**Kick-off: bare hexacopter frame kit**

A consumer brand that sells to hobby pilots wants a six-rotor drone frame, which we will make under contract. Buyers build it at home and add their own motors, electronics, battery and camera. Volume is 10,000 kits a year. Ex-works cost aim: 25 US dollars.

**It must fit**
- 550 mm between opposite motor centres; 254 mm propellers, turning up to 40 mm above the motor seats, with at least 12 mm between tips
- 28 mm motors with M3 holes on 16, 19 and 25 mm circles
- Flight controllers with 30.5 and 45 mm square hole patterns
- Accessories made for 10 mm rails at 60 mm centres
- Electronics up to 12 mm high, in a protected space

**Loads and duty**
- Take-off mass 3.5 kg; 8.4 N thrust at each rotor, 6,600 rpm
- Battery load 1.5 kg, camera 0.4 kg. Both shift by hand to balance the aircraft, and stay put at 30° of tilt
- One battery lead, up to 16.8 V, feeds six speed controllers: 60 A in hover, 108 A in bursts
- Landing: the full weight, 35 N, at any one point that meets the ground
- Outdoor use, on grass and gravel. Rotor vibration should not reach the camera directly

**Limits**
- Bare frame no more than 700 g
- No more than 340 mm high, with 200 mm free under the camera mounting
- Stands on a 20° slope without tipping
- No piece longer than 340 mm, for the postal carton
- Hex keys are the only tools; a broken rotor arm is replaced without stripping the frame

**Our means**
We have turning, milling, sheet-metal and plastics shops, and regular suppliers of castings, extrusions, rubber, circuit boards, composites, springs, fasteners and surface finishes.

**Design reasoning**

**1. What the loads come to**

The aircraft weighs 3.5 × 9.81 = 34 N and the rotors lift 6 × 8.4 = 50 N, so full throttle loads everything on board at 1.5 g. Six seats on a 275 mm radius stand 275 mm apart. That leaves 21 mm between 254 mm propellers, before any lean of the motors.

**2. Six loose arms that also space the plates**

A one-piece body exceeds the 340 mm carton, and one broken arm scraps it. Carbon-tube arms would each need a motor mount and a root clamp, six times over, which works against the cost aim. I choose six identical moulded arms whose roots are the spacers between two plates.

The plates are 18 mm apart. The tallest screw heads inside take 3 mm, which leaves 15 mm for electronics. Thrust acts 177.5 mm beyond the outer root screws, so the plates share a pull and a push of 8.4 × 177.5 / 20 = 75 N. The lower plate is pulled, the upper one pushed. Five M2.5 screws hold each root, three from above and two from below.

**3. An arm that is light but not limp**

The arm is PA6-GF30: a spine with two sloping flanks opened into triangles by 1.6 mm ribs. Nylon alone is soft. A spine 7.4 × 6.5 mm gives about 6 GPa × 169 mm⁴ = 1.0 N·m². A 4 mm carbon rod gives 120 GPa × 12.6 mm⁴ = 1.5 N·m², so I mould one, 150 mm long, into each spine. Even alone, the rod would see only 8.4 × 173 / 6.28 = 231 MPa at its root end; pultruded carbon bears over 1,000 MPa.

The arm rises 8° and the motor leans inward with it. This costs 1 % of thrust (cos 8° = 0.99). At 40 mm above the seat it takes 5.6 mm from the tip gap, leaving 15 mm. The 12 mm limit would allow about 13°.

**4. The lower plate carries the current**

A separate distribution board would add a piece and take height between the plates. I make the lower plate an FR4 board with heavy copper: plus on top, minus below. It is 2.4 mm thick because the legs hang on it. The estimate is 10 K of warming at 60 A, and about 35 K if 108 A lasted. There is no fuse or switch; the pilot pulls the plug. The top plate is FR4 too, 1.6 mm thick and without a circuit.

**5. Standing tall over a camera**

Feet under six arms would ring the camera. Two T-shaped legs leave both ends open. Each is a carbon tube 16 × 1 × 245 mm on a skid tube 10 × 1 × 300 mm.

- Height: 302 mm to the highest point of the motor pads, with 232 mm free under the camera tray's screw heads.
- Splay: 18°, which puts the skids 286 mm apart. With the mass centre as high as 300 mm, the frame tips sideways at atan(143/300) = 25°, and fore and aft at atan(137/300) = 24°. Upright legs from the same sockets would tip at 12°.
- Mass: legs, skids and rails weigh 84 g in carbon. Aluminium would add about 60 g and use up most of the reserve under 700 g.

**6. Leg joints that don't rely on one screw hole**

A pin alone would let the leg rattle in its bore. The socket's barrel is therefore slit, and its M3 cross screw both pins and clamps the tube. At the foot, one slit tee grips both tubes. Its skid bore is 9.9 mm and its leg bore 16.1 mm, so the halves grip the skid before the leg can stop them. Two keys enter notches in the leg and keep the skid's heading.

**7. Balancing pack against camera**

The 10 mm rails hang under the lower plate in four rubber grommets. The battery carrier rides toward the nose, the camera tray at the tail. With the camera 97 mm behind the centre, a 1.5 kg pack balances at 0.4 × 97 / 1.5 = 26 mm ahead. The carrier's centre runs from 24.7 to 75.3 mm, and the camera tray has 53 mm of its own.

Thumb screws would add parts and could crush a thin tube, so friction holds both carriers. At 30° the pack pulls with 1.5 × 9.81 × 0.5 = 7 N. The carrier's four sprung clips should hold about 50 N, and 17 N at the worst tolerances. The camera tray hangs on two more grommets, so vibration crosses rubber twice on its way to the camera.

**8. How each family is made at 10,000 kits a year**

- Arms, sockets, tees, hangers and battery brackets: injection moulded in PA6-GF30. The 60,000 arms need one shape of mould. Long walls have draft; the bores that grip a tube have none.
- Plates and trays: drilled and routed by the board house. Inside corners are rounded for the router.
- Grommets and skid caps: compression moulded in EPDM. Foam sleeves are pressed round mandrels.

**9. Bought parts**

- Carbon rods and tubes, cut to length; the legs also cross-drilled and notched
- 42 brass inserts M2.5 and 8 M3, set hot
- 42 cap screws M2.5 × 6 and 8 M3 × 8
- 4 countersunk screws M2.5 × 8
- 8 clamp screws with lock nuts

**10. Leads**

The buyer's leads run under each arm and between its two feet into the space between the plates. The battery lead is soldered to the lower plate.

**11. Assembly**

1. Set the inserts at the factory; snap the grommets into the hangers.
2. Screw four hangers and both sockets under the lower plate.
3. Fix each arm from below, while nothing hangs in the driver's way.
4. Lay on the top plate and drive its 18 screws to 0.4 N·m, with thread lock.
5. Hold up the battery carrier and thread the rails through hangers and clips.
6. Slide on the camera tray from the tail.
7. Build the legs, push them into the sockets and tighten the cross screws.

To replace an arm, the pilot takes out its five screws and draws it straight outward. For a tail arm, the camera tray is first slid clear of the lower screws. The top plate stays on.

**12. Check against the brief**

| Target | Verdict |
|---|---|
| 550 mm between motors | Met |
| Tip gap 12 mm | Met at rest, 15 mm. Thrust bends the arms further inward, so the stiffness test must show that 12 mm remain |
| Motor and controller patterns | Met; 30.5 mm on the lower plate only |
| Rails 10 mm at 60 mm | Met |
| Electronics 12 mm high | Met, 15 mm |
| 8.4 N per rotor, 6,600 rpm | To be tested, for stiffness and resonance |
| 1.5 kg and 0.4 kg carried, held at 30° | To be tested |
| Balance by hand | Met with a 0.4 kg camera, but only 1 mm from the end of the battery carrier's travel. The force to slide it is still open, as told below |
| 60 A hover, 108 A bursts | To be tested |
| 35 N landing at one point | To be tested |
| Outdoor use, camera isolation | To be tested |
| 700 g | To be weighed with terminals and fuse. 624 g budgeted, which leaves 76 g for them |
| Height 340 mm | Met, 302 mm |
| 200 mm under the camera mounting | Met, 232 mm |
| 20° slope | Met, 24° when balanced |
| Longest piece 340 mm | Met, 300 mm |
| Hex keys only | Missed: they build the frame, but the power leads need a soldering iron. Before release, the lower plate must get terminals that clamp the leads under hex-socket screws; their price has to be worked out, and their hold at 108 A under vibration tested |
| Arm replacement | Met |
| 25 dollars | Not costed; one arm shape, the plate that doubles as power board and friction-held carriers serve it, but all pieces and the assembly must be priced before release |

Weak spots, all still open:

- **Leg roots.** The legs hang on the lower plate alone, beside its slots. I estimate that 40 N sideways at one skid would crack a plate of 1.6 mm, little more than the 35 N of a landing. At 2.4 mm the estimate is 40 × (2.4 / 1.6)² = 90 N, to be confirmed before release by a sideways pull on a skid. Tying the legs to the top plate would take room from the electronics. A crash can still crack the lower plate, short the unfused pack between the two copper layers and start a fire. Before release, the battery lead must therefore get a fuse that carries the 108 A bursts but blows on a short; its rating, holder, mass and price have to be worked out. The model has neither the fuse nor the clamping terminals yet.
- **A light camera, or none.** The carrier comes no nearer the centre than 24.7 mm. A camera under 1.5 × 24.7 / 114 = 0.33 kg therefore needs the pack strapped off-centre on its tray. Without a camera, the pilot must draw the rails back and hang the carrier between the hangers. The client has yet to say whether that will do; if not, the brackets must stand further apart, outside all four hangers, on a longer tray.
- **Dry nylon clips.** They may need 80 N to slide, close to the 90 N with which the hangers hold the rails. The pilot may have to hold the rail. The force has to be measured on dry clips; if the rails move first, the clips' 9.55 mm bore must be widened.

design.py (build123d, millimetres) builds the pieces and their assembly, and ends with product, the parts list, where each made piece names the folder of its shop programs. Its other words: bodies: what moves as one, the first standing still; joins: how the copies of a body hold; joints: a tree, each at 0 in the pose drawn; holds_by: the pair that keeps a setting, or hand, or load; stops: copies that meet at the end of a range; order: each copy with the way it comes from, and how far; show: about six seconds of the product at work; comes_out: pulls right out; carries: the load of its use; yearly: how many are made in a year; spec: the ratings, loads, sizes and flows of such a product; tools: tool points with their payload; tolerances: datums, sizes and fits that matter, by piece. Part 1 of 2:

FILE: design.py
"""S550 hexacopter frame kit: six upswept arms between two boards, two T-legs, two rails and two sliding trays.

The nose points to -y. Motors, propellers, controllers and battery are the buyer's, and no part of the kit.
"""
from functools import cache
from math import asin, cos, degrees, pi, radians, sin, tan

from build123d import *


# ---- Frame
ARMS = 6
WHEELBASE = 550
PLATE_T, LOWER_PLATE_T = 1.6, 2.4  # the legs hang on the lower plate alone
PLATE_GAP = 18
LOBE_END = 101
DRAFT, SHUT_OFF = 1, 3  # degrees on walls, and where the mould's halves shut on each other
LEAD_IN, SMALL_LEAD_IN = 0.5, 0.3  # chamfers at bores and tube ends
OVERCUT, THROUGH_BEAM = 2, 14  # how far a cut starts outside the piece, and how far it runs through an arm
ARM_ANGLES = [k * 360 / ARMS for k in range(ARMS)]
SIDES = (1, -1)

# ---- Screws, nuts and inserts
M25, M3 = 2.5, 3
PITCH = {M25: 0.45, M3: 0.5}
CLEAR = {M25: 2.7, M3: 3.2}
CAP_HEAD = {M25: (4.5, 2), M3: (5.5, 2.5)}  # ISO 4762: head diameter, key
SUNK_HEAD, SUNK_KEY = 5.6, 1.5  # ISO 10642 M2.5
NUT = {M25: (5, 2, 2.75), M3: (5.5, 2.4, 4)}  # ISO 10511 lock nuts: across flats, height of the hexagon and in all
KNURL, INSERT_L = {M25: 4, M3: 4.5}, 4  # heat-set brass inserts, which a stop on the hot tip sets flush
KNURL_BITE = 0.5  # each hole is so much under the knurl, and the melt fills its grooves; the inserts are drawn without knurls
INSERT_HOLE = {size: knurl - KNURL_BITE for size, knurl in KNURL.items()}
INSERT_HOLE_DEPTH = 5.2  # leaves room for spare melt
TRAP_PLAY, TRAP_REACH = 0.2, 4
TAP_DRILL = 2.05  # for M2.5
# Screws without a lock nut go in with a thread lock that is safe on plastics; those in M2.5 inserts take 0.4 N m
FRAME_SCREW_L, TRAY_SCREW_L, SOCKET_SCREW_L = 6, 8, 8
EAR_SCREW_L, TEE_SCREW_L, CROSS_SCREW_L = 10, 18, 25

# ---- Arm: x from the frame's axis, z from the lower plate's top face
RISE = 8
RISE_FROM = 135  # here the rising underside crosses the crease
CREASE_Z = 14
DECK_Z = PLATE_GAP + PLATE_T
STEP_PLAY = 0.4
STEP_X = LOBE_END + STEP_PLAY
ROOT_TIP, ROOT_TIP_HALF, ROOT_SHOULDER, ROOT_HALF = 63, 4, 93, 18.5
ROOT_WINDOW = (72, 93.5, 2.6, 14, 1.5)  # from, to, half widths, corner
SCREW_CIRCLE, INNER_SCREW, TOP_SCREW_Y, FOOT_SCREW_Y = 97.5, 67.5, 15, 10
TOP_SCREWS = [(INNER_SCREW, 0), *[(SCREW_CIRCLE, s * TOP_SCREW_Y) for s in SIDES]]
FOOT_SCREWS = [(SCREW_CIRCLE, s * FOOT_SCREW_Y) for s in SIDES]
POINT_BOSS_D, POINT_BOSS_H = 7, 2.5  # under the root's point, round its insert
FOOT_HALF, FOOT_HEEL, HEEL_TOP, FOOT_BLEND, FIN_END, FIN_BOW = 13.3, 92, 90.5, 5, 114, 1.2
WIRE_WAY, FOOT_BOSS_D, FOOT_BOSS_Y = 21.6, 7, 9.6  # the controller's leads pass between the feet
FOOT_CORE = (3.2, 2.6)  # coring of each foot's boss
SPINE_HALF, EDGE_BEVEL = 3.7, 0.7
# x, half width, height of the edge and of the spine over the rising underside
BEAM = [(STEP_X, ROOT_HALF, 10.2, 10.3), (114, 16.4, 8.1, 8.7), (127, 14.6, 6.1, 7.3), (140, 13.1, 4.6, 6.6), (153, 12, 3.6, 6.5),
        (166, 11.4, 3.1, 6.5), (179, 11, 2.8, 6.5), (192, 10.8, 2.6, 6.5), (205, 10.8, 2.5, 6.5), (218, 10.9, 2.4, 6.5),
        (231, 11.3, 2.4, 6.5), (244, 12, 2.4, 6.5), (250, 12.6, 2.6, 6.5)]
NECK = [BEAM[-1], (256, 13.5, 3.2, 4.6), (260, 14.7, 3.2, 3.6), (264, 16.4, 2.9, 3)]
RIB, EDGE_RAIL, TRUSS_CORNER, RIB_DRAFT = 1.6, 1.9, 0.8, 0.7
POSTS = (102.5, 111, 123.5, 135, 147)  # cross ribs of the star bays at the root
BLIND_BAYS, BLIND_FLOOR = 1, 11.5  # the first bay ends at this height where it lies over the foot
TRUSS_PITCH, TRUSS_BAYS, TRUSS_LAND = 18.8, 5, 1.5
KEEL_FROM, KEEL_W = 100.5, 6.8  # carries the spine's underside on between the fins, round the rod
ROD_D, ROD_L, ROD_FROM, ROD_HEIGHT = 4, 150, 102, 3.25  # carbon rod in the spine
# In the mould the rod lies in four saddles and in the core of the neck's pocket, which stops its end against the melt; three pins hold it down
ROD_PINS, ROD_PIN_D = (103.4, 136, 215), 1.5  # the first one's hole lies under the plate's tab
SADDLES, SADDLE_D, SADDLE_CUP = (105.5, 136, 175, 215), 4.4, 1
NECK_POCKET = (251, 6, 15, 2.4)  # coring from below: x, length, width, depth
PAD_D, PAD_T, PAD_DRAFT, PAD_EDGE = 40.5, 3.8, 8, 1.2
PAD_WINDOW_D, SPOKE_W, PAD_CORNER, HUB_D, SHAFT_HOLE = 32, 7.3, 0.8, 13, 9.5
MOTOR_SEAT_D, MOTOR_SEAT_DEPTH, MOTOR_SEAT_RAMP = 30.5, 0.5, 3  # spokes and hub lie lower than the rim, and take a 28 mm motor
MOTOR_PATTERN = ((16, -45), (25, -45), (19, 45))  # M3 at 16 x 19 and 19 x 25, as on 22xx and 28xx outrunners

# ---- Top plate
TOP_WAIST, TOP_LOBE_HALF, TOP_BLEND, LOBE_CORNER = 73.5, 18.3, 32, 1.5
TAB_W, TAB_L, TAB_CORNER, ROUTER_R = 6.5, 3.3, 1.2, 0.8
TOP_WINDOW = (35, 51, 1.5)
TOP_LOBE_WINDOW = (72, 93.5, 2.5, 13, 2.5)
TOP_SLOT = (31, 5.5)
TOP_SLOTS_X, TOP_SLOTS_Y = (25.5, 42.5, 57.5), (-42.5, 42.5, 60.5)
CABLE_WINDOW, CABLE_WINDOW_AT, CABLE_WINDOW_TURN = (11.5, 24, 1.5), (48, 36), 33
CONTROLLER_SQUARE = 45  # flight controller, 45 x 45 pattern
CONTROLLER_CIRCLE = CONTROLLER_SQUARE / 2 / cos(radians(45))
SPARE_CIRCLE, SPARE_ROW_Y, SPARE_ROW_PITCH, ACCESS_D = 50, 52, 10, 3.6

# ---- Lower plate, the power distribution board
LOWER_WAIST, LOWER_LOBE_HALF, LOWER_BLEND = 73, FOOT_HALF, 28
LOWER_LOBE_WINDOW = (66.5, 86.5, 5.5, 10.5, 3.5)
LEG_HOLE = 23
CENTRE_HOLE = 10
RAYS, RAY_FROM, RAY_TO, RAY_W = 8, 10.5, 28, CLEAR[M3]  # slots that take the 30.5 x 30.5 pattern
WASHER_ROOM = 3.8  # along the whole of these slots both poles' copper keeps so far from the screw's axis, clear of an M3 washer
STRAP_SLOT, STRAP_SLOTS_Y = (30, 4.5), (39, 49)
SIDE_SLOT, SIDE_SLOT_X = (36, 7), 40
WAIST_SLOT, WAIST_SLOT_R = (25, 6.5), 62
OUTPUT_PAD, OUTPUT_PAD_AT, SIDE_PAD_AT = (7, 5.4), (75, 12.7), (68, 16.3)
BATTERY_PAD, BATTERY_PAD_AT = (6, 8), (12, 66)
# The one supply rail: the buyer's three- or four-cell pack is soldered to J1 and J2, and feeds six speed controllers on J3 to J14.
# The kit has no lead, switch or fuse: the pilot pulls the pack's plug. The pads join the heavy copper solid, and take an 80 W iron.
# Hover at 3.5 kg draws 6 x 10 A without a break, and warms the copper by 10 K. Bursts of full throttle draw 6 x 18 A,
# which would warm it by about 35 K if they lasted; the board's step names the lasting current only
PACK_VOLTS, HOVER_AMPS = 16.8, 10

# ---- Legs: the carbon tubes are stock, ground to within 0.05, bought cut to length and, for the legs, cross-drilled and notched
SPLAY = 18
LEG_D, LEG_L = 16, 245
SKID_D, SKID_L = 10, 300
TUBE_WALL = 1
SOCKET_X, SOCKET_PITCH, LEG_OFFSET = 65, (25, 26), -3
FLANGE_T, FLANGE_EAR, FLANGE_WAIST, NOTCH_HALF = 4.4, 3.8, 11.5, 5.5
FLANGE_EAR_W, FLANGE_CORNER = 6.6, 2.6
SOCKET_D, SOCKET_L = 21, 23
SOCKET_STOP, SOCKET_VENT, SOCKET_PLAY = 5, 12, 0.05  # the seat has no draft, and the leg goes in by hand
# The barrel is slit on its inner side, away from the landing's load. The cross screw pins the leg, and draws the slit shut with about 350 N:
# that closes a free barrel by 0.3, more than the 0.2 of play that tube and bore can have at worst
SOCKET_SLIT = (1, 1.5)  # at the stop and at the rim
CROSS_AT, CROSS_BOSS_D, CROSS_BOSS_END, CROSS_SEAT = 15, 8.6, 11.5, 10
TEE_D, TEE_H, TEE_THROAT, TEE_BAR_D, TEE_BAR_L = 20, 24.5, 12.8, 13.4, 40
TEE_SLIT = (1, 1.5)  # at the skid and at the rim; the three screws close it until the tubes are gripped, with about 150 N each
# The skid springs the slit bar open as it is pushed in. The leg's seat has play, so that the leg can't stop the halves before they grip the skid
TEE_SKID_BORE, TEE_LEG_BORE = 9.9, 16.1
TEE_SKID_TOLERANCE = 0.07  # each way
TEE_STOP = 12
LEG_NOTCH, KEY_PLAY, KEY_FROM = (5.5, 4), 0.2, 6  # two keys in the tee enter notches of this depth and width, and keep the skid's heading
TEE_POCKET = (12.6, 5.4, 6.8)  # diameter, rib round the screw, floor
EAR_REACH, EAR_HEIGHT, EAR_D, EAR_TOP, EAR_SEAT = 13.3, 20.4, 7.8, 4.2, 3.2
TEE_SCREW_HEIGHT, TEE_BOSS_D, TEE_BOSS_TOP, TEE_SEAT = 8.5, 8.4, 8.8, 7.2
TEE_SCREWS = [(-EAR_REACH, EAR_HEIGHT, EAR_SEAT), (EAR_REACH, EAR_HEIGHT, EAR_SEAT), (0, TEE_SCREW_HEIGHT, TEE_SEAT)]
SLEEVE_D, SLEEVE_L, SLEEVE_EDGE = 21, 98, 1.5
SLEEVE_BORE, CAP_BORE = 9, 9.5  # both stretch over the skid
GROOVES, GROOVE_W, GROOVE_DEPTH = 5, 3, 1.8
CAP_D, CAP_L, CAP_END, CAP_EDGE = 12.4, 14, 2.5, 1

# ---- Rails and trays
RAIL_D, RAIL_L, RAIL_PITCH, RAIL_SHIFT = 10, 250, 60, -6  # the usual gimbal rails: 10 mm tubes at 60 mm centres
HANGER_Y, HANGER_DROP, HANGER_PITCH, RING_D = 50, 11.5, 14, 19.4
RING_BORE, RING_W, HANGER_WEB = 14, 6.4, 3
HANGER_BOSS_D, HANGER_BOSS_H = (7, 5.6), 10.5  # at the seat and at the far end
GROMMET_D, GROMMET_L, GROMMET_EDGE = 16.6, 10.4, 1
# Only a lip at each end, outside the ring, squeezes the rail, with about 32 N a grommet. The gimbal tray slides with about 45 N,
# and the four hangers hold the rails with twice that
LIP_BORE, LIP_W, GROMMET_BORE, LIP_RAMP = 9.2, 1.2, 10.2, 1
BRACKET_T, BRACKET_DROP, BRACKET_PITCH, BRACKET_DRAFT = 8, 32, 69, 0.5
BRACKET_FOOT, BRACKET_FLOOR, BRACKET_HEEL = 15.5, (8, 4), (29, 26.3)  # half width; the floor's corner; where the outer strut meets the clip
BRACKET_WINDOW, BRACKET_CORNER = [(13, 9.5), (18, 9.5), (28, 28.5), (25, 32)], 0.8
CLIP_D, CLIP_REACH, CLIP_TIP = 11.9, 3.8, 0.4
# The rail springs each clip's thin jaws open by 0.45, at 0.8 % strain. Four clips hold the tray with about 50 N (80 N in dry nylon), and still
# with 17 N when all bores are 0.1 large, the rails 0.05 small, and the nylon has swollen and crept; the pack pulls with 7 N at 30 degrees of tilt
CLIP_BORE = 9.55  # drawn and tooled at this free size
BRACKET_SCREW_X, BRACKET_HOLE_DEPTH, BRACKET_THREAD = 12.5, 8, 7
TRAY_T = 2
BATTERY_TRAY, BATTERY_TRAY_WAIST, BATTERY_TRAY_END, BATTERY_TRAY_RAMP = (40, 99, 3), 34, 21, 4
BATTERY_SLOT, BATTERY_SLOT_X = (42, 3.6), 11.8  # for straps to 40 mm wide
BATTERY_Y = -69
# The slotted tray hangs on two more rings at the tail, behind the plates
GIMBAL_Y, GIMBAL_TRAY, GIMBAL_WINGS = 97, (44, 46, 3), (81, 16)
GIMBAL_SLOT, GIMBAL_SLOT_PITCH = (40, 4), 17.5
GIMBAL_EYE, GIMBAL_EYES, GIMBAL_EYE_PITCH = (10, 5, 3.8, 1.3), 5, 7.5  # over the points, along the flats, across them, corner

# ---- Levels and places that follow from the sizes
SKID_Z = SLEEVE_D / 2
LEG_SPAN = SOCKET_STOP + LEG_L + TEE_STOP
LOWER_Z = SKID_Z + LEG_SPAN * cos(radians(SPLAY))
SKID_X = SOCKET_X + LEG_OFFSET + LEG_SPAN * sin(radians(SPLAY))
ARM_Z = LOWER_Z + LOWER_PLATE_T
TOP_Z = ARM_Z + PLATE_GAP
RAIL_Z = LOWER_Z - HANGER_DROP
SOCKET_HOLES = [(i * SOCKET_PITCH[0] / 2, j * SOCKET_PITCH[1] / 2) for i in SIDES for j in SIDES]
HANGERS = [(i * RAIL_PITCH / 2, j * HANGER_Y) for j in (-1, 1) for i in SIDES]
HANGER_HOLES = [(x + s * HANGER_PITCH / 2, y) for x, y in HANGERS for s in SIDES]
HANGER_SEATS = [Pos(s * HANGER_PITCH / 2, HANGER_DROP) * Rot(-90, 0, 0) for s in SIDES]
BATTERY_HOLES = [(i * BRACKET_SCREW_X, j * BRACKET_PITCH / 2) for j in (-1, 1) for i in SIDES]
GIMBAL_HOLES = [(i * RAIL_PITCH / 2 + s * HANGER_PITCH / 2, 0) for i in SIDES for s in SIDES]
LEG_AXIS = Plane((LEG_OFFSET, 0, 0), x_dir=(0, 1, 0), z_dir=(sin(radians(SPLAY)), 0, -cos(radians(SPLAY))))
UP = (Align.CENTER, Align.CENTER, Align.MIN)
DOWN = (Align.CENTER, Align.CENTER, Align.MAX)
FLIP = Rot(180, 0, 0)


def underside(x):
    return CREASE_Z + (x - RISE_FROM) * tan(radians(RISE))


def beam_plane(x, height=0):
    """The plane that lies this far over the arm's rising underside, with its origin at x."""
    normal = Vector(-sin(radians(RISE)), 0, cos(radians(RISE)))
    return Plane(Vector(x, 0, underside(x) + height / normal.Z), x_dir=(normal.Z, 0, -normal.X), z_dir=normal)


def beam_at(x):
    """Half width, edge height and spine height of the beam at x."""
    a, b = next(((a, b) for a, b in zip(BEAM, BEAM[1:]) if x <= b[0]), BEAM[-2:])
    return [u + (v - u) * (x - a[0]) / (b[0] - a[0]) for u, v in zip(a[1:], b[1:])]


PAD_PLANE = beam_plane(WHEELBASE / 2, PAD_T)
ROD_PLACE = beam_plane(ROD_FROM, ROD_HEIGHT).location * Rot(0, 90, 0)
MOTOR_HOLES = [(s * pitch / 2 * cos(radians(a)), s * pitch / 2 * sin(radians(a))) for pitch, a in MOTOR_PATTERN for s in SIDES]


def both_sides(points):
    """An outline that is symmetric about its second axis, from its right half."""
    return [*points, *[(-u, v) for u, v in reversed(points)]]


def tapered_window(start, end, narrow, wide, corner):
    with BuildSketch() as window:
        Polygon((start, -narrow), (end, -wide), (end, wide), (start, narrow), align=None)
        fillet(window.vertices(), corner)
    return window.sketch


# ---------------------------------------------------------------- Arm
def arm_section(x, half, wall_z, spine_z=None):
    """The outline across the arm: leaning in below the crease and drafted above it. The beam has bevelled edges and a roof up to its spine."""
    wall = half - (wall_z - CREASE_Z) * tan(radians(DRAFT))
    points = [(half * FOOT_HALF / ROOT_HALF, 0), (half, CREASE_Z), (wall, wall_z)]
    if spine_z:
        points += [(wall - EDGE_BEVEL, wall_z + EDGE_BEVEL), (SPINE_HALF, spine_z)]
    with BuildSketch(Plane.YZ.offset(x)) as section:
        Polygon(*both_sides(points), align=None)
    return section.sketch


def beam_section(x, half, edge, spine):
    return arm_section(x, half, underside(x) + edge - EDGE_BEVEL, underside(x) + spine)


@cache
def arm_skin():
    """The arm's outer body: root, roof-shaped beam, neck and motor pad, with the feet curving down from it."""
    root = [arm_section(x, half, PLATE_GAP) for x, half in ((ROOT_TIP, ROOT_TIP_HALF), (ROOT_SHOULDER, ROOT_HALF), (STEP_X, ROOT_HALF))]
    beam, neck = [beam_section(*row) for row in BEAM], [beam_section(*row) for row in NECK]
    far = WHEELBASE / 2 + PAD_D
    with BuildPart() as keel:
        with BuildSketch(Plane.XY.offset(CREASE_Z)):
            with Locations((KEEL_FROM, 0)):
                Rectangle(RISE_FROM - KEEL_FROM + OVERCUT, KEEL_W, align=(Align.MIN, Align.CENTER))
        extrude(amount=-CREASE_Z, taper=DRAFT)
        split(bisect_by=beam_plane(RISE_FROM))
    with BuildPart() as skin:
        loft(root, ruled=True)
        loft(beam)
        loft(neck)
        # Side profile: under the root's point, behind the heel, and along the fins and the rising underside
        with BuildSketch(Plane.XZ) as below:
            with BuildLine():
                Polyline((FIN_END, underside(FIN_END)), (far, underside(far)), (far, -1), (STEP_X, -1), (STEP_X, 0))
                SagittaArc((STEP_X, 0), (FIN_END, underside(FIN_END)), FIN_BOW)
            make_face()
            Polygon((0, -1), (FOOT_HEEL, -1), (HEEL_TOP, CREASE_Z), (0, CREASE_Z), align=None)
            fillet(below.vertices().sort_by_distance((HEEL_TOP, CREASE_Z))[0], FOOT_BLEND)
        extrude(amount=PAD_D, both=True, mode=Mode.SUBTRACT)
        # Wire way between the feet with the keel in its roof, and bosses for the inserts
        with BuildSketch(Plane.XY.offset(CREASE_Z)):
            with Locations((ROOT_TIP, 0)):
                Rectangle(RISE_FROM - ROOT_TIP + OVERCUT, WIRE_WAY, align=(Align.MIN, Align.CENTER))
        extrude(amount=-CREASE_Z - 1, taper=-SHUT_OFF, mode=Mode.SUBTRACT)
        add(keel.part)
        with Locations((INNER_SCREW, 0, CREASE_Z)):
            Cone(POINT_BOSS_D / 2, POINT_BOSS_D / 2 + POINT_BOSS_H * tan(radians(SHUT_OFF)), POINT_BOSS_H, align=DOWN)
        with Locations(*[(SCREW_CIRCLE, s * FOOT_BOSS_Y) for s in SIDES]):
            Cone(FOOT_BOSS_D / 2, FOOT_BOSS_D / 2 + (CREASE_Z + 1) * tan(radians(DRAFT)), CREASE_Z + 1, align=UP)
        # Motor pad
        with BuildSketch(Plane(PAD_PLANE.origin, x_dir=PAD_PLANE.x_dir, z_dir=(0, -1, 0))) as rim:
            top_r = PAD_D / 2 - PAD_T * tan(radians(PAD_DRAFT))
            Polygon((0, -PAD_T), (PAD_D / 2, -PAD_T), (top_r, 0), (0, 0), align=None)
            fillet(rim.vertices().sort_by_distance((top_r, 0))[0], PAD_EDGE)
        revolve(axis=Axis(PAD_PLANE.origin, PAD_PLANE.z_dir))
        with Locations(PAD_PLANE.offset(-MOTOR_SEAT_DEPTH)):
            Cone(MOTOR_SEAT_D / 2, MOTOR_SEAT_D / 2 + MOTOR_SEAT_RAMP * PAD_T, PAD_T, align=UP, mode=Mode.SUBTRACT)
    return skin.part


def insert_hole():
    """The seat of a heat-set insert with its lead-in, from the face at the origin down."""
    r = INSERT_HOLE[M25] / 2
    with BuildPart() as hole:
        with BuildSketch(Plane.XZ):
            Polygon((0, -INSERT_HOLE_DEPTH), (r, -INSERT_HOLE_DEPTH), (r, -SMALL_LEAD_IN), (r + SMALL_LEAD_IN, 0), (0, 0), align=None)
        revolve()
    return hole.part


def truss_cells():
    """The cells between the ribs' centre lines on one flank, from the root outward."""
    inner = lambda x: (x, SPINE_HALF - RIB / 2)
    outer = lambda x: (x, beam_at(x)[0] - EDGE_RAIL + RIB / 2)
    cells = []
    for k, (a, b) in enumerate(zip(POSTS, POSTS[1:])):
        if k % 2:
            cells += [(inner(a), inner(b), outer(a)), (inner(b), outer(b), outer(a))]
        else:
            cells += [(inner(a), outer(b), outer(a)), (inner(a), inner(b), outer(b))]
    start, half = POSTS[-1], TRUSS_PITCH / 2
    cells.append((inner(start), outer(start + half), outer(start)))
    for k in range(TRUSS_BAYS):
        x = start + (k + 1) * TRUSS_PITCH
        cells.append((inner(x - TRUSS_PITCH + TRUSS_LAND * bool(k)), inner(x - TRUSS_LAND), outer(x - half)))
        cells.append((inner(x - TRUSS_LAND), inner(x + TRUSS_LAND), outer(x + half), outer(x - half)))
    return cells


def truss_opening(cell, z, reach):
    """One opening between the ribs, narrowing by the draft as it reaches up or down from z."""
    with BuildPart() as opening:
        with BuildSketch(Plane.XY.offset(z)):
            Polygon(*cell, align=None)
            offset(amount=-RIB / 2, kind=Kind.INTERSECTION)
        extrude(amount=abs(reach), dir=(0, 0, reach), taper=RIB_DRAFT)
        fillet(opening.edges().filter_by(Plane.XY, reverse=True), TRUSS_CORNER)
    return opening.part


@cache
def arm_openings():
    """What is open from below: truss, pad windows, shaft hole, coring of the neck, the feet's insert holes and the saddles' holes."""
    truss = [truss_opening(cell, underside(min(cell)[0]) - OVERCUT, THROUGH_BEAM) for cell in truss_cells()[2 * BLIND_BAYS:]]
    seat = FLIP * insert_hole()
    with BuildPart() as openings:
        add(truss)
        mirror(about=Plane.XZ)
        with BuildSketch(Plane.XY.offset(underside(WHEELBASE / 2 - PAD_D / 2) - OVERCUT)) as windows:
            centre = Vector(PAD_PLANE.offset(-PAD_T / 2).origin.X, 0)
            with Locations(centre):
                Circle(PAD_WINDOW_D / 2)
                for turn in (45, -45):
                    Rectangle(PAD_D, SPOKE_W, rotation=turn, mode=Mode.SUBTRACT)
                Circle(HUB_D / 2, mode=Mode.SUBTRACT)
                fillet([v for v in windows.vertices() if abs(v.Y) > SPOKE_W / 10], PAD_CORNER)
                Circle(SHAFT_HOLE / 2)
        extrude(amount=THROUGH_BEAM, taper=DRAFT)
        x, length, width, depth = NECK_POCKET
        with BuildSketch(Plane.XY.offset(underside(x) - 1)):
            with Locations((x, 0)):
                SlotOverall(width, length, rotation=90)
        extrude(amount=depth + 1, taper=DRAFT)
        with Locations(*FOOT_SCREWS):
            add(seat)
            Cone(FOOT_CORE[0] / 2, FOOT_CORE[1] / 2, CREASE_Z + 1, align=UP)
        with Locations(*[beam_plane(x, ROD_HEIGHT - ROD_D / 2 + SADDLE_CUP).origin for x in SADDLES]):
            Cylinder(SADDLE_D / 2, ROD_HEIGHT + OVERCUT, align=DOWN)
    return openings.part


@cache
def arm_pockets():
    """What is open from above: blind bays, root window, notch for the plate's tab, the insert holes and the pins' holes."""
    bays = [truss_opening(cell, DECK_Z + 1, BLIND_FLOOR - DECK_Z - 1) for cell in truss_cells()[:2 * BLIND_BAYS]]
    window, seat = tapered_window(*ROOT_WINDOW), insert_hole()
    with BuildPart() as pockets:
        add(bays)
        mirror(about=Plane.XZ)
        extrude(Pos(Z=PLATE_GAP + 1) * window, amount=CREASE_Z - FOOT_BLEND - PLATE_GAP - 2, taper=DRAFT)
        with BuildSketch(Plane.XY.offset(PLATE_GAP)):
            with Locations((LOBE_END, 0)):
                RectangleRounded(2 * (TAB_L + STEP_PLAY), TAB_W + 2 * STEP_PLAY, TAB_CORNER)
        extrude(amount=PLATE_T + 1)
        with Locations(*[(x, y, PLATE_GAP) for x, y in TOP_SCREWS]):
            add(seat)
        with Locations(*[beam_plane(x, ROD_HEIGHT).origin for x in ROD_PINS]):
            Cylinder(ROD_PIN_D / 2, THROUGH_BEAM, align=UP)
    return pockets.part


def make_arm():
    skin, openings, pockets = arm_skin(), arm_openings(), arm_pockets()
    with BuildPart() as arm:
        add(skin)
        add(openings, mode=Mode.SUBTRACT)
        add(pockets, mode=Mode.SUBTRACT)
        with Locations(ROD_PLACE):
            Cylinder(ROD_D / 2, ROD_L, align=UP, mode=Mode.SUBTRACT)
        with Locations(PAD_PLANE), Locations(*MOTOR_HOLES):
            Hole(CLEAR[M3] / 2, PAD_T + 1)
    return arm.part


def make_arm_rod():
    with BuildPart() as rod:
        Cylinder(ROD_D / 2, ROD_L, align=UP)
    return rod.part


# ---------------------------------------------------------------- Plates
def star_outline(waist, half, blend):
    """Six square-ended lobes on a hexagon, blended into its flats."""
    with BuildSketch() as star:
        RegularPolygon(waist, ARMS, major_radius=False)
        with PolarLocations(0, ARMS):
            Rectangle(LOBE_END, 2 * half, align=(Align.MIN, Align.CENTER))
        fillet([v for v in star.vertices() if Vector(v).length < LOBE_END], blend)
        fillet([v for v in star.vertices() if Vector(v).length > LOBE_END], LOBE_CORNER)
    return star.sketch


def make_top_plate():
    outline, lobe_window = star_outline(TOP_WAIST, TOP_LOBE_HALF, TOP_BLEND), tapered_window(*TOP_LOBE_WINDOW)
    with BuildPart() as plate:
        with BuildSketch() as cut:
            add(outline)
            with PolarLocations(LOBE_END, ARMS):
                RectangleRounded(2 * TAB_L, TAB_W, TAB_CORNER)
            tab_root = Vector(LOBE_END, TAB_W / 2).length
            fillet([v for v in cut.vertices() if abs(Vector(v).length - tab_root) < 0.01], ROUTER_R)
            with PolarLocations(0, ARMS):
                add(lobe_window, mode=Mode.SUBTRACT)
            RectangleRounded(*TOP_WINDOW, mode=Mode.SUBTRACT)
            with Locations(*[(s * x, 0) for x in TOP_SLOTS_X for s in SIDES]):
                SlotOverall(*TOP_SLOT, rotation=90, mode=Mode.SUBTRACT)
            with Locations(*[(0, y) for y in TOP_SLOTS_Y]):
                SlotOverall(*TOP_SLOT, mode=Mode.SUBTRACT)
            for i, j in [(i, j) for i in SIDES for j in SIDES]:
                with Locations((i * CABLE_WINDOW_AT[0], j * CABLE_WINDOW_AT[1])):
                    RectangleRounded(*CABLE_WINDOW, rotation=i * j * CABLE_WINDOW_TURN, mode=Mode.SUBTRACT)
        extrude(amount=PLATE_T)
        with PolarLocations(0, ARMS), Locations(*TOP_SCREWS):
            Hole(CLEAR[M25] / 2)
        # Holes for the flight controller, the satellite receiver's mast and other fittings
        with PolarLocations(CONTROLLER_CIRCLE, RAYS):
            Hole(CLEAR[M3] / 2)
        with Locations(*[Rot(Z=a) * Pos(SPARE_CIRCLE, 0) for a in range(0, 360, 45) if a % 180 != 90]):
            Hole(CLEAR[M25] / 2)
        with GridLocations(SPARE_ROW_PITCH, 2 * SPARE_ROW_Y, 3, 2):
            Hole(CLEAR[M25] / 2)
        # Over the hangers, for the key
        with Locations(*HANGERS, *HANGER_HOLES):
            Hole(ACCESS_D / 2)
    return plate.part


def make_lower_plate():
    outline, lobe_window = star_outline(LOWER_WAIST, LOWER_LOBE_HALF, LOWER_BLEND), tapered_window(*LOWER_LOBE_WINDOW)
    with BuildPart() as plate:
        with BuildSketch():
            add(outline)
            with Locations(*[Rot(Z=a) for a in ARM_ANGLES if a % 180]):
                add(lobe_window, mode=Mode.SUBTRACT)
            with PolarLocations(SOCKET_X, 2):
                Circle(LEG_HOLE / 2, mode=Mode.SUBTRACT)
            Circle(CENTRE_HOLE / 2, mode=Mode.SUBTRACT)
            with PolarLocations((RAY_FROM + RAY_TO) / 2, RAYS):
                SlotOverall(RAY_TO - RAY_FROM, RAY_W, mode=Mode.SUBTRACT)
            with Locations(*[(0, s * y) for y in STRAP_SLOTS_Y for s in SIDES]):
                SlotOverall(*STRAP_SLOT, mode=Mode.SUBTRACT)
            with PolarLocations(SIDE_SLOT_X, 2):
                SlotOverall(*SIDE_SLOT, rotation=90, mode=Mode.SUBTRACT)
            with Locations(*[Rot(Z=a + 30) * Pos(WAIST_SLOT_R, 0) for a in ARM_ANGLES if a % 180 != 60]):
                SlotOverall(*WAIST_SLOT, rotation=90, mode=Mode.SUBTRACT)
        extrude(amount=LOWER_PLATE_T)
        with PolarLocations(0, ARMS), Locations(*FOOT_SCREWS):
            Hole(CLEAR[M25] / 2)
        with PolarLocations(SOCKET_X, 2), Locations(*SOCKET_HOLES):
            Hole(CLEAR[M3] / 2)
        with Locations(*HANGER_HOLES):
            Hole(CLEAR[M25] / 2)
        with PolarLocations(CONTROLLER_CIRCLE, RAYS):
            Hole(CLEAR[M3] / 2)
    return plate.part


# ---------------------------------------------------------------- Landing gear
def nut_trap(size, plane):
    """A hexagonal recess from its floor on the plane outward; it takes a nut, or the screw's head."""
    with BuildPart() as trap:
        with BuildSketch(plane):
            RegularPolygon((NUT[size][0] + TRAP_PLAY) / 2, 6, major_radius=False, rotation=30)
        extrude(amount=TRAP_REACH, taper=-DRAFT)
    return trap.part


def cross_plane(side, y):
    """Square to the socket's cross screw, looking outward on that side."""
    return Plane(LEG_AXIS.from_local_coords((side * y, 0, CROSS_AT)), x_dir=LEG_AXIS.y_dir, z_dir=(0, side, 0))


@cache
def socket_bore():
    """The leg tube's seat with its lead-in and stop, the vent through the flange, and the slit."""
    r = (LEG_D + SOCKET_PLAY) / 2
    vent_top = SOCKET_VENT / 2 - 2 * SOCKET_STOP * tan(radians(DRAFT))
    inward = Plane(LEG_AXIS.origin, x_dir=LEG_AXIS.x_dir, z_dir=-LEG_AXIS.y_dir)
    with BuildPart() as bore:
        with BuildSketch(inward):
            Polygon((0, -SOCKET_STOP), (vent_top, -SOCKET_STOP), (SOCKET_VENT / 2, SOCKET_STOP), (r, SOCKET_STOP), (r, SOCKET_L - LEAD_IN),
                    (r + LEAD_IN, SOCKET_L), (0, SOCKET_L), align=None)
        revolve(axis=Axis(LEG_AXIS.origin, LEG_AXIS.z_dir))
        with BuildSketch(inward):
            Polygon(*both_sides([(SOCKET_SLIT[0] / 2, SOCKET_STOP), (SOCKET_SLIT[1] / 2, SOCKET_L)]), align=None)
        extrude(amount=SOCKET_D / 2 + OVERCUT)
    return bore.part


def make_leg_socket(drilled=True):
    """The origin is the middle of the flange's top face; the barrel leans outward, toward +x."""
    bore, traps = socket_bore(), [nut_trap(M3, cross_plane(s, CROSS_SEAT)) for s in SIDES]
    x, y = SOCKET_PITCH[0] / 2 + FLANGE_EAR, SOCKET_PITCH[1] / 2 + FLANGE_EAR
    slope = y * tan(radians(DRAFT))
    with BuildPart() as socket:
        with BuildSketch() as flange:
            half = [(x + slope, 0), (x, y), (x - FLANGE_EAR_W, y), (NOTCH_HALF, FLANGE_WAIST)]
            quarter_turns = both_sides(half)
            Polygon(*quarter_turns, *[(-u, -v) for u, v in quarter_turns[1:-1]], align=None)
            fillet([v for v in flange.vertices() if abs(v.Y) > SOCKET_PITCH[1] / 2], FLANGE_CORNER)
        extrude(amount=-FLANGE_T)
        # The flange's lower face is drafted to both sides of the parting
        with BuildSketch(Plane.YZ):
            Polygon((0, -FLANGE_T), (-2 * y, 2 * slope - FLANGE_T), (-2 * y, -2 * FLANGE_T), (2 * y, -2 * FLANGE_T), (2 * y, 2 * slope - FLANGE_T), align=None)
        extrude(amount=2 * x, both=True, mode=Mode.SUBTRACT)
        with Locations(LEG_AXIS.offset(-SOCKET_STOP)):
            Cylinder(SOCKET_D / 2, SOCKET_L + SOCKET_STOP, align=UP)
        split(bisect_by=Plane.XY, keep=Keep.BOTTOM)
        for side in SIDES:
            with BuildSketch(cross_plane(side, CROSS_BOSS_END)):
                Circle(CROSS_BOSS_D / 2)
            extrude(amount=LEG_D / 2 - CROSS_BOSS_END - TUBE_WALL / 2, taper=-SHUT_OFF)
        add(bore, mode=Mode.SUBTRACT)
        add(traps, mode=Mode.SUBTRACT)
        with Locations(cross_plane(1, 0)):
            Hole(CLEAR[M3] / 2)
        if drilled:
            with Locations(*SOCKET_HOLES):
                CounterSinkHole(INSERT_HOLE[M3] / 2, INSERT_HOLE[M3] / 2 + SMALL_LEAD_IN, FLANGE_T + 1, counter_sink_angle=90)
    return socket.part


def tube(outside, length):
    with BuildPart() as stock:
        with BuildSketch():
            Circle(outside / 2)
            Circle(outside / 2 - TUBE_WALL, mode=Mode.SUBTRACT)
        extrude(amount=length)
        chamfer(stock.edges().filter_by(GeomType.CIRCLE).group_by(SortBy.RADIUS)[-1], SMALL_LEAD_IN)
    return stock.part


def make_leg_tube():
    stock, (depth, width) = tube(LEG_D, LEG_L), LEG_NOTCH
    with BuildPart() as leg:
        add(stock)
        with Locations(Plane.YZ * Pos(0, CROSS_AT - SOCKET_STOP)):
            Hole(CLEAR[M3] / 2)
        with BuildSketch(Plane.XZ):
            with Locations((0, LEG_L)):
                SlotOverall(2 * depth, width, rotation=90)
        extrude(amount=LEG_D, both=True, mode=Mode.SUBTRACT)
    return leg.part


def make_skid_tube():
    return tube(SKID_D, SKID_L)


@cache
def tee_skin():
    """The skid lies along x, the leg along y, and the three screws along z."""
    traps = [nut_trap(M25, Plane((x, y, side * seat), x_dir=(1, 0, 0), z_dir=(0, 0, side))) for x, y, seat in TEE_SCREWS for side in SIDES]
    stop = Plane.XZ.offset(-TEE_STOP)
    with BuildPart() as skin:
        with BuildSketch(stop):
            Circle(TEE_D / 2)
        extrude(amount=TEE_STOP - TEE_H)
        with BuildSketch(stop):
            Circle(TEE_D / 2)
        with BuildSketch(Plane.XZ):
            Ellipse(TEE_D / 2, TEE_THROAT / 2)
        loft()
        Cylinder(TEE_BAR_D / 2, TEE_BAR_L, rotation=(0, 90, 0))
        # Ears, and the boss of the middle screw
        with BuildSketch():
            with Locations((0, EAR_HEIGHT)):
                SlotCenterToCenter(2 * EAR_REACH, EAR_D)
        extrude(amount=EAR_TOP, taper=DRAFT, both=True)
        with BuildSketch():
            with Locations((0, TEE_SCREW_HEIGHT)):
                Circle(TEE_BOSS_D / 2)
        extrude(amount=TEE_BOSS_TOP, taper=2 * DRAFT, both=True)
        add(traps, mode=Mode.SUBTRACT)
        with Locations(*[(x, y) for x, y, _ in TEE_SCREWS]):
            Hole(CLEAR[M25] / 2)
    return skin.part


@cache
def tee_leg_hollow():
    """The leg's seat with its two keys, the coring under its stop, and the slit that runs down into the skid's bore."""
    (across, rib, floor), (depth, width), r = TEE_POCKET, LEG_NOTCH, TEE_LEG_BORE / 2
    with BuildPart() as hollow:
        with BuildSketch():
            Polygon((0, TEE_STOP), (r, TEE_STOP), (r, TEE_H - LEAD_IN), (r + LEAD_IN, TEE_H), (0, TEE_H), align=None)
        revolve(axis=Axis.Y)
        for side in SIDES:
            with BuildSketch(Plane.XY.offset(side * KEY_FROM)):
                with Locations((0, TEE_STOP)):
                    SlotOverall(2 * (depth - LEAD_IN), width - KEY_PLAY, rotation=90)
            extrude(amount=side * LEG_D / 2, mode=Mode.SUBTRACT)
        with BuildSketch(Plane.XZ.offset(-TEE_STOP)):
            Circle(across / 2)
            Rectangle(rib, across, mode=Mode.SUBTRACT)
        extrude(amount=TEE_STOP - floor, taper=DRAFT)
        with BuildSketch(Plane.YZ):
            Polygon((0, -TEE_SLIT[0] / 2), (TEE_H, -TEE_SLIT[1] / 2), (TEE_H, TEE_SLIT[1] / 2), (0, TEE_SLIT[0] / 2), align=None)
        extrude(amount=TEE_BAR_L / 2, both=True)
    return hollow.part


@cache
def tee_skid_hollow():
    end, r = TEE_BAR_L / 2, TEE_SKID_BORE / 2
    with BuildPart() as hollow:
        with BuildSketch():
            Polygon(*both_sides([(end, 0), (end, r + LEAD_IN), (end - LEAD_IN, r)]), align=None)
        revolve(axis=Axis.X)
    return hollow.part


def make_tee_clamp():
    skin, hollows = tee_skin(), [tee_leg_hollow(), tee_skid_hollow()]
    with BuildPart() as tee:
        add(skin)
        add(hollows, mode=Mode.SUBTRACT)
    return tee.part


def make_foam_sleeve():
    pitch = SLEEVE_L / (GROOVES + 1)
    with BuildPart() as sleeve:
        with BuildSketch(Plane.XZ) as profile:
            with Locations((SLEEVE_BORE / 2, 0)):
                Rectangle((SLEEVE_D - SLEEVE_BORE) / 2, SLEEVE_L, align=Align.MIN)
            fillet(profile.vertices().group_by(Axis.X)[-1], SLEEVE_EDGE)
            chamfer(profile.vertices().group_by(Axis.X)[0], LEAD_IN)
            with Locations(*[(SLEEVE_D / 2, k * pitch) for k in range(1, GROOVES + 1)]):
                SlotOverall(2 * GROOVE_DEPTH, GROOVE_W, mode=Mode.SUBTRACT)
        revolve()
    return sleeve.part


def make_skid_cap():
    """The origin is the floor of the bore, where the skid ends."""
    with BuildPart() as cap:
        with Locations((0, 0, CAP_END)):
            Cylinder(CAP_D / 2, CAP_L, align=DOWN)
        fillet(cap.edges().sort_by(Axis.Z)[-1], CAP_EDGE)
        Cylinder(CAP_BORE / 2, CAP_L, align=DOWN, mode=Mode.SUBTRACT)
        chamfer(cap.edges().group_by(Axis.Z)[0].sort_by(SortBy.RADIUS)[0], LEAD_IN)
    return cap.part


# ---------------------------------------------------------------- Rails and trays
def make_rail():
    return tube(RAIL_D, RAIL_L)


def make_ring_hanger():
    """The rail runs along z through the origin; the two bosses stand on the plate at +y."""
    hole = insert_hole()
    with BuildPart() as hanger:
        with BuildSketch():
            Circle(RING_D / 2)
        extrude(amount=RING_W / 2, taper=DRAFT, both=True)
        with BuildSketch():
            Rectangle(HANGER_PITCH, HANGER_DROP, align=(Align.CENTER, Align.MIN))
        extrude(amount=HANGER_WEB / 2, both=True)
        with Locations(Plane.XZ.offset(-HANGER_DROP)), GridLocations(HANGER_PITCH, 0, 2, 1):
            Cone(HANGER_BOSS_D[0] / 2, HANGER_BOSS_D[1] / 2, HANGER_BOSS_H, align=UP)
        Hole(RING_BORE / 2)
        chamfer([e for e in hanger.edges().filter_by(GeomType.CIRCLE).filter_by(Plane.XY) if abs(e.radius - RING_BORE / 2) < 0.01], SMALL_LEAD_IN)
        with Locations(*HANGER_SEATS):
            add(hole, mode=Mode.SUBTRACT)
    return hanger.part


def make_grommet():
    lip = GROMMET_L / 2 - LIP_W
    with BuildPart() as grommet:
        with BuildSketch(Plane.XZ) as profile:
            with Locations((LIP_BORE / 2, 0)):
                Rectangle((GROMMET_D - LIP_BORE) / 2, GROMMET_L, align=(Align.MIN, Align.CENTER))
            fillet(profile.vertices(), GROMMET_EDGE)
            with Locations((RING_BORE / 2, 0)):
                Rectangle(GROMMET_D, RING_W, align=(Align.MIN, Align.CENTER), mode=Mode.SUBTRACT)
            Polygon((LIP_BORE / 2, -lip), (GROMMET_BORE / 2, LIP_RAMP - lip), (GROMMET_BORE / 2, lip - LIP_RAMP), (LIP_BORE / 2, lip),
                    align=None, mode=Mode.SUBTRACT)
        revolve()
    return grommet.part


def make_battery_bracket(hole=M25):
    """The origin is the middle of the foot, where the tray is screwed on; the rails run along z. The holes are smaller until they are tapped."""
    rail, floor, jaw_x = Vector(RAIL_PITCH / 2, BRACKET_DROP), Vector(BRACKET_FLOOR), RAIL_PITCH / 2 + CLIP_REACH
    # The inner strut runs from the floor's corner onto the clip, as its tangent
    lean = degrees(asin(CLIP_D / 2 / (rail - floor).length))
    shoulder = rail + (rail - floor).normalized().rotate(Axis.Z, 90 + lean) * CLIP_D / 2
    with BuildSketch() as window:
        Polygon(*BRACKET_WINDOW, align=None)
        with Locations(rail):
            Circle(CLIP_D / 2, mode=Mode.SUBTRACT)
        fillet(window.vertices(), BRACKET_CORNER)
    with BuildPart() as bracket:
        with BuildSketch() as outline:
            Polygon((0, 0), (BRACKET_FOOT, 0), BRACKET_HEEL, rail, shoulder, floor, (0, floor.Y), align=None)
            with Locations(rail):
                Circle(CLIP_D / 2)
            fillet([outline.vertices().sort_by_distance(corner)[0] for corner in (BRACKET_HEEL, floor)], BRACKET_CORNER)
            split(bisect_by=Plane.YZ.offset(jaw_x), keep=Keep.BOTTOM)
            add(window.sketch, mode=Mode.SUBTRACT)
            mirror(about=Plane.YZ)
        extrude(amount=BRACKET_T / 2, taper=BRACKET_DRAFT, both=True)
        # The clips open outward; their bores have no draft
        with Locations(*[(s * rail.X, rail.Y) for s in SIDES]):
            Hole(CLIP_BORE / 2)
        fillet([e for e in bracket.edges().filter_by(Plane.XY, reverse=True) if abs(e.center().X) > jaw_x - CLIP_TIP], CLIP_TIP)
        chamfer([e for e in bracket.edges().filter_by(Plane.XY) if abs(e.center().Z) > BRACKET_T / 4], SMALL_LEAD_IN)
        with Locations(Plane.XZ), GridLocations(2 * BRACKET_SCREW_X, 0, 2, 1):
            Cylinder(TAP_DRILL / 2, BRACKET_HOLE_DEPTH, align=DOWN, mode=Mode.SUBTRACT)
            Cylinder(hole / 2, BRACKET_THREAD, align=DOWN, mode=Mode.SUBTRACT)
    return bracket.part

def make_battery_tray(sunk=True):
    width, length, corner = BATTERY_TRAY
    with BuildPart() as tray:
        with BuildSketch() as outline:
            ramp = length / 2 - BATTERY_TRAY_END
            side = [(width / 2, length / 2), (width / 2, ramp), (BATTERY_TRAY_WAIST / 2, ramp - BATTERY_TRAY_RAMP)]
            Polygon(*both_sides([*[(x, -y) for x, y in side], *reversed(side)]), align=None)
            fillet(outline.vertices(), corner)
            with GridLocations(2 * BATTERY_SLOT_X, 0, 2, 1):
                SlotOverall(*BATTERY_SLOT, rotation=90, mode=Mode.SUBTRACT)
        extrude(amount=TRAY_T)
        # The pack is strapped under the tray, so the screws' heads lie flush there
        with Locations(*[Pos(x, y) * FLIP for x, y in BATTERY_HOLES]):
            Hole(CLEAR[M25] / 2)
            if sunk:
                CounterSinkHole(CLEAR[M25] / 2, SUNK_HEAD / 2, counter_sink_angle=90)
    return tray.part


def make_gimbal_tray():
    width, length, corner = GIMBAL_TRAY
    points, flats, across, eye_corner = GIMBAL_EYE
    with BuildSketch() as eye:
        Polygon(*both_sides([(flats / 2, -across / 2), (points / 2, 0), (flats / 2, across / 2)]), align=None)
        fillet(eye.vertices(), eye_corner)
    with BuildPart() as tray:
        with BuildSketch() as outline:
            Rectangle(width, length)
            Rectangle(*GIMBAL_WINGS)
            fillet(outline.vertices(), corner)
            with GridLocations(GIMBAL_SLOT_PITCH, 0, 3, 1):
                SlotOverall(*GIMBAL_SLOT, rotation=90, mode=Mode.SUBTRACT)
            with GridLocations(GIMBAL_SLOT_PITCH, GIMBAL_EYE_PITCH, 2, GIMBAL_EYES):
                add(eye.sketch, mode=Mode.SUBTRACT)
        extrude(amount=TRAY_T)
        with Locations(*GIMBAL_HOLES):
            Hole(CLEAR[M25] / 2)
    return tray.part


# ---------------------------------------------------------------- Standard parts
def make_cap_screw(size, length):
    head, key = CAP_HEAD[size]
    with BuildPart() as screw:
        Cylinder(head / 2, size, align=UP)
        chamfer(screw.edges().sort_by(Axis.Z)[-1], size / 10)
        Cylinder(size / 2, length, align=DOWN)
        chamfer(screw.edges().sort_by(Axis.Z)[0], size * 0.12)
        with BuildSketch(Plane.XY.offset(size)):
            RegularPolygon(key / 2, 6, major_radius=False)
        extrude(amount=-size * 0.55, mode=Mode.SUBTRACT)
    return screw.part


def make_sunk_screw(length):
    with BuildPart() as screw:
        Cone(M25 / 2, SUNK_HEAD / 2, (SUNK_HEAD - M25) / 2, align=DOWN)
        Cylinder(M25 / 2, length, align=DOWN)
        chamfer(screw.edges().sort_by(Axis.Z)[0], M25 / 10)
        with BuildSketch():
            RegularPolygon(SUNK_KEY / 2, 6, major_radius=False)
        extrude(amount=-1.1, mode=Mode.SUBTRACT)
    return screw.part


def make_lock_nut(size):
    flats, hexagon, height = NUT[size]
    with BuildPart() as nut:
        with BuildSketch():
            RegularPolygon(flats / 2, 6, major_radius=False)
        extrude(amount=hexagon)
        Cylinder(flats / 2 - 0.15, height, align=UP)
        fillet(nut.edges().sort_by(Axis.Z)[-1], 0.4)
        Hole(size / 2)
    return nut.part


def make_insert(size):
    with BuildPart() as insert:
        Cylinder(INSERT_HOLE[size] / 2, INSERT_L, align=DOWN)
        Hole(size / 2)
    return insert.part


ARM_PLACES = [Rot(Z=a) * Pos(Z=ARM_Z) for a in ARM_ANGLES]
SOCKET_PLACES = [Rot(Z=a) * Pos(SOCKET_X, 0, LOWER_Z) for a in (0, 180)]
SKID_PLACES = [Pos(s * SKID_X, 0, SKID_Z) * Rot(-e * 90, 0, 0) for s in SIDES for e in (-1, 1)]
TEE_PLACES = [socket * LEG_AXIS.offset(LEG_SPAN).location * Rot(-90, 0, 0) for socket in SOCKET_PLACES]
RING_PLACES = [*[Pos(x, y, RAIL_Z) * Rot(90, 0, 0) for x, y in HANGERS], *[Pos(s * RAIL_PITCH / 2, GIMBAL_Y, RAIL_Z) * Rot(-90, 0, 0) for s in SIDES]]
BATTERY_PLACE = Pos(0, BATTERY_Y, RAIL_Z - BRACKET_DROP - TRAY_T)
GIMBAL_PLACE = Pos(0, GIMBAL_Y, RAIL_Z - HANGER_DROP - TRAY_T)

if __name__ == "__main__":
    arm, arm_rod, top_plate, lower_plate = make_arm(), make_arm_rod(), make_top_plate(), make_lower_plate()
    leg_socket, leg_tube, tee_clamp, skid_tube = make_leg_socket(), make_leg_tube(), make_tee_clamp(), make_skid_tube()
    foam_sleeve, skid_cap, rail, ring_hanger, grommet = make_foam_sleeve(), make_skid_cap(), make_rail(), make_ring_hanger(), make_grommet()
    battery_bracket, battery_tray, gimbal_tray = make_battery_bracket(), make_battery_tray(), make_gimbal_tray()
    small_insert, socket_insert, tee_nut, cross_nut = make_insert(M25), make_insert(M3), make_lock_nut(M25), make_lock_nut(M3)
    frame_screw, tray_screw, ear_screw = make_cap_screw(M25, FRAME_SCREW_L), make_sunk_screw(TRAY_SCREW_L), make_cap_screw(M25, EAR_SCREW_L)
    tee_screw, socket_screw, cross_screw = make_cap_screw(M25, TEE_SCREW_L), make_cap_screw(M3, SOCKET_SCREW_L), make_cap_screw(M3, CROSS_SCREW_L)
    top_seats = [place * Pos(x, y, PLATE_GAP) for place in ARM_PLACES for x, y in TOP_SCREWS]
    foot_seats = [place * Pos(x, y) * FLIP for place in ARM_PLACES for x, y in FOOT_SCREWS]
    socket_seats = [place * Pos(x, y) for place in SOCKET_PLACES for x, y in SOCKET_HOLES]
    hanger_seats = [Pos(x, y, LOWER_Z) for x, y in HANGER_HOLES]
    assembly = Compound(children=[
        Pos(Z=LOWER_Z) * lower_plate,  # Lower plate-1
        Pos(Z=TOP_Z) * top_plate,  # Top plate-1
        *[place * arm for place in ARM_PLACES],  # Arm
        *[place * ROD_PLACE * arm_rod for place in ARM_PLACES],  # Arm rod
        *[seat * small_insert for seat in top_seats + foot_seats],  # Arm insert
        *[seat * Pos(Z=t) * frame_screw for seats, t in ((top_seats, PLATE_T), (foot_seats + hanger_seats, LOWER_PLATE_T)) for seat in seats],  # Frame screw
        *[place * leg_socket for place in SOCKET_PLACES],  # Leg socket
        *[seat * socket_insert for seat in socket_seats],  # Socket insert
        *[seat * Pos(Z=LOWER_PLATE_T) * socket_screw for seat in socket_seats],  # Socket screw
        *[place * LEG_AXIS.offset(SOCKET_STOP).location * leg_tube for place in SOCKET_PLACES],  # Leg tube
        *[place * cross_plane(1, CROSS_SEAT).location * cross_screw for place in SOCKET_PLACES],  # Cross screw
        *[place * cross_plane(-1, CROSS_SEAT).location * Rot(Z=30) * cross_nut for place in SOCKET_PLACES],  # Cross nut
        *[place * tee_clamp for place in TEE_PLACES],  # Tee clamp
        *[place * Pos(*at) * ear_screw for place in TEE_PLACES for at in TEE_SCREWS[:2]],  # Ear screw
        *[place * Pos(*TEE_SCREWS[2]) * tee_screw for place in TEE_PLACES],  # Tee screw
        *[place * Pos(x, y, -seat) * FLIP * Rot(Z=30) * tee_nut for place in TEE_PLACES for x, y, seat in TEE_SCREWS],  # Tee nut
        *[place * Pos(Z=-SKID_L / 2) * skid_tube for place in SKID_PLACES[::2]],  # Skid tube
        *[place * Pos(Z=SKID_L / 2 + CAP_END - CAP_L - SLEEVE_L) * foam_sleeve for place in SKID_PLACES],  # Foam sleeve
        *[place * Pos(Z=SKID_L / 2) * skid_cap for place in SKID_PLACES],  # Skid cap
        *[place * ring_hanger for place in RING_PLACES],  # Ring hanger
        *[place * seat * small_insert for place in RING_PLACES for seat in HANGER_SEATS],  # Hanger insert
        *[place * grommet for place in RING_PLACES],  # Grommet
        *[Pos(s * RAIL_PITCH / 2, RAIL_SHIFT + RAIL_L / 2, RAIL_Z) * Rot(90, 0, 0) * rail for s in SIDES],  # Rail
        *[Pos(0, BATTERY_Y + s * BRACKET_PITCH / 2, RAIL_Z - BRACKET_DROP) * Rot(90, 0, 0) * battery_bracket for s in (-1, 1)],  # Battery bracket
        BATTERY_PLACE * battery_tray,  # Battery tray-1
        *[BATTERY_PLACE * Pos(x, y) * FLIP * tray_screw for x, y in BATTERY_HOLES],  # Tray screw
        GIMBAL_PLACE * gimbal_tray,  # Gimbal tray-1
        *[GIMBAL_PLACE * Pos(x, y) * FLIP * frame_screw for x, y in GIMBAL_HOLES],  # Gimbal screw
    ])


def copies(name, *numbers):
    return [f"{name}-{n}" for n in numbers]


def put(pieces, way, travel):
    return {"put": pieces, "from": [round(v, 4) for v in way], "travel": travel}


def made(folder, material, finish, **more):
    return {"folder": folder, "material": material, "finish": finish, **more}


def tapped(start, end):
    return {"male": False, "d": M25, "pitch": PITCH[M25], "from": start, "to": end}


def carbon(name, outside, length, inside=0):
    grams = round(CARBON_GRAMS_PER_MM3 * pi / 4 * (outside ** 2 - inside ** 2) * length, 1)
    return {"bought": name, "material": "carbon fibre", "finish": "#1c1c1e plastic", "grams": grams}


def arm_inserts(n):
    """The numbers of that arm's three upper and two lower inserts, which its screws share."""
    return range(3 * n - 2, 3 * n + 1), range(3 * ARMS + 2 * n - 1, 3 * ARMS + 2 * n + 1)


def arm_steps(n):
    upper, lower = arm_inserts(n)
    # The rod lies in the mould, and the arm is shot round it, not put over it
    return [{"put": [f"Arm rod-{n}"]}, put([f"Arm-{n}"], ABOVE, 20), put(copies("Arm insert", *upper), ABOVE, 10), put(copies("Arm insert", *lower), BELOW, 10)]


def socket_steps(n):
    numbers = range(4 * n - 3, 4 * n + 1)
    return [{"group": f"socket {n}", "steps": [{"put": [f"Leg socket-{n}"]}, put(copies("Socket insert", *numbers), ABOVE, 10)]},
            put([f"@socket {n}"], BELOW, 30), put(copies("Socket screw", *numbers), ABOVE, DRIVER_WAY)]


def leg_steps(n):
    side = SIDES[n - 1]
    down, across = Vector(side * LEG_AXIS.z_dir.X, 0, LEG_AXIS.z_dir.Z), TEE_PLACES[n - 1].z_axis.direction
    leg = [{"put": [f"Tee clamp-{n}"]},
           put([f"Skid tube-{n}"], TAIL, (SKID_L + TEE_BAR_L) / 2 + 5),
           put([f"Leg tube-{n}"], -down, 20),
           put(copies("Tee nut", 3 * n - 2, 3 * n - 1, 3 * n), -across, 10),
           put([f"Tee screw-{n}", *copies("Ear screw", 2 * n - 1, 2 * n)], across, DRIVER_WAY),
           put([f"Foam sleeve-{2 * n - 1}"], NOSE, 120), put([f"Foam sleeve-{2 * n}"], TAIL, 120),
           put([f"Skid cap-{2 * n - 1}"], NOSE, 20), put([f"Skid cap-{2 * n}"], TAIL, 20)]
    return [{"group": f"leg {n}", "steps": leg}, put([f"@leg {n}"], down, 30),
            put([f"Cross nut-{n}"], (0, -side, 0), 10), put([f"Cross screw-{n}"], (0, side, 0), DRIVER_WAY)]


def ring_group(n):
    inserts = put(copies("Hanger insert", 2 * n - 1, 2 * n), RING_PLACES[n - 1].y_axis.direction, 10)
    return {"group": f"ring {n}", "steps": [{"put": [f"Ring hanger-{n}"]}, inserts, put([f"Grommet-{n}"], TAIL, 15)]}


ABOVE, BELOW, NOSE, TAIL = (0, 0, 1), (0, 0, -1), (0, -1, 0), (0, 1, 0)
EACH_ARM = range(1, ARMS + 1)
DRIVER_WAY = 150  # each screw comes straight in on its driver from so far
PAYLOAD, CAMERA, GRAVITY, THRUST = 1.5, 0.4, 9.81, 8.4  # kg, kg, m/s2, and newtons at each pad
NYLON, BLACK, BOARD_BLACK = "PA6-GF30", "#28282b plastic", "#1b1b1d plastic"
CARBON_GRAMS_PER_MM3 = 0.00155
BUMP = (GROMMET_L + BRACKET_T) / 2
BATTERY_RANGE = [-HANGER_Y + BUMP - BATTERY_Y - BRACKET_PITCH / 2, -HANGER_Y - BUMP - BATTERY_Y + BRACKET_PITCH / 2]
GIMBAL_RANGE = [HANGER_Y + GROMMET_L - GIMBAL_Y, RAIL_SHIFT + (RAIL_L - GROMMET_L) / 2 - GIMBAL_Y]

product = {
    "name": "S550 hexacopter frame kit",
    "yearly": 10000,
    "pieces": {
        "Lower plate": made("lower_plate", "FR4", BOARD_BLACK),
        "Top plate": made("top_plate", "FR4", BOARD_BLACK),
        "Arm": made("arm", NYLON, BLACK),
        "Leg socket": made("leg_socket", NYLON, BLACK),
        "Tee clamp": made("tee_clamp", NYLON, BLACK),
        "Foam sleeve": made("foam_sleeve", "foam", "black foam"),
        "Skid cap": made("skid_cap", "rubber EPDM", "black rubber"),
        "Ring hanger": made("ring_hanger", NYLON, BLACK),
        "Grommet": made("grommet", "rubber EPDM", "black rubber"),
        "Battery bracket": made("battery_bracket", NYLON, BLACK, threads=[
            tapped([s * BRACKET_SCREW_X, 0, 0], [s * BRACKET_SCREW_X, BRACKET_THREAD, 0]) for s in SIDES]),
        "Battery tray": made("battery_tray", "FR4", BOARD_BLACK),
        "Gimbal tray": made("gimbal_tray", "FR4", BOARD_BLACK),
        "Arm rod": carbon(f"pultruded carbon rod {ROD_D} x {ROD_L}", ROD_D, ROD_L),
        "Leg tube": carbon(f"woven carbon tube {LEG_D} x {TUBE_WALL} x {LEG_L}, cross-drilled {CLEAR[M3]}, notched {LEG_NOTCH[1]}", LEG_D, LEG_L, LEG_D - 2 * TUBE_WALL),
        "Skid tube": carbon(f"woven carbon tube {SKID_D} x {TUBE_WALL} x {SKID_L}", SKID_D, SKID_L, SKID_D - 2 * TUBE_WALL),
        "Rail": carbon(f"carbon tube {RAIL_D} x {TUBE_WALL} x {RAIL_L}", RAIL_D, RAIL_L, RAIL_D - 2 * TUBE_WALL),
        "Arm insert": {"bought": f"INSERT M{M25}x{INSERT_L}"},
        "Hanger insert": {"bought": f"INSERT M{M25}x{INSERT_L}"},
        "Socket insert": {"bought": f"INSERT M{M3}x{INSERT_L}"},
        "Frame screw": {"bought": f"ISO4762 M{M25}x{FRAME_SCREW_L}", "finish": "stainless steel"},
        "Gimbal screw": {"bought": f"ISO4762 M{M25}x{FRAME_SCREW_L}", "finish": "stainless steel"},
        "Tray screw": {"bought": f"ISO10642 M{M25}x{TRAY_SCREW_L}", "finish": "blackened steel"},
        "Ear screw": {"bought": f"ISO4762 M{M25}x{EAR_SCREW_L}", "finish": "blackened steel"},
        "Tee screw": {"bought": f"ISO4762 M{M25}x{TEE_SCREW_L}", "finish": "blackened steel"},
        "Socket screw": {"bought": f"ISO4762 M{M3}x{SOCKET_SCREW_L}", "finish": "blackened steel"},
        "Cross screw": {"bought": f"ISO4762 M{M3}x{CROSS_SCREW_L}", "finish": "blackened steel"},
        "Tee nut": {"bought": f"ISO10511 M{M25}", "finish": "blackened steel"},
        "Cross nut": {"bought": f"ISO10511 M{M3}", "finish": "blackened steel"},
    },
    "bodies": {
        "frame": [],
        "battery tray": ["Battery tray-1", *copies("Battery bracket", 1, 2), *copies("Tray screw", 1, 2, 3, 4)],
        "gimbal tray": ["Gimbal tray-1", *copies("Ring hanger", 5, 6), *copies("Hanger insert", 9, 10, 11, 12), *copies("Grommet", 5, 6),
                        *copies("Gimbal screw", 1, 2, 3, 4)],
    },
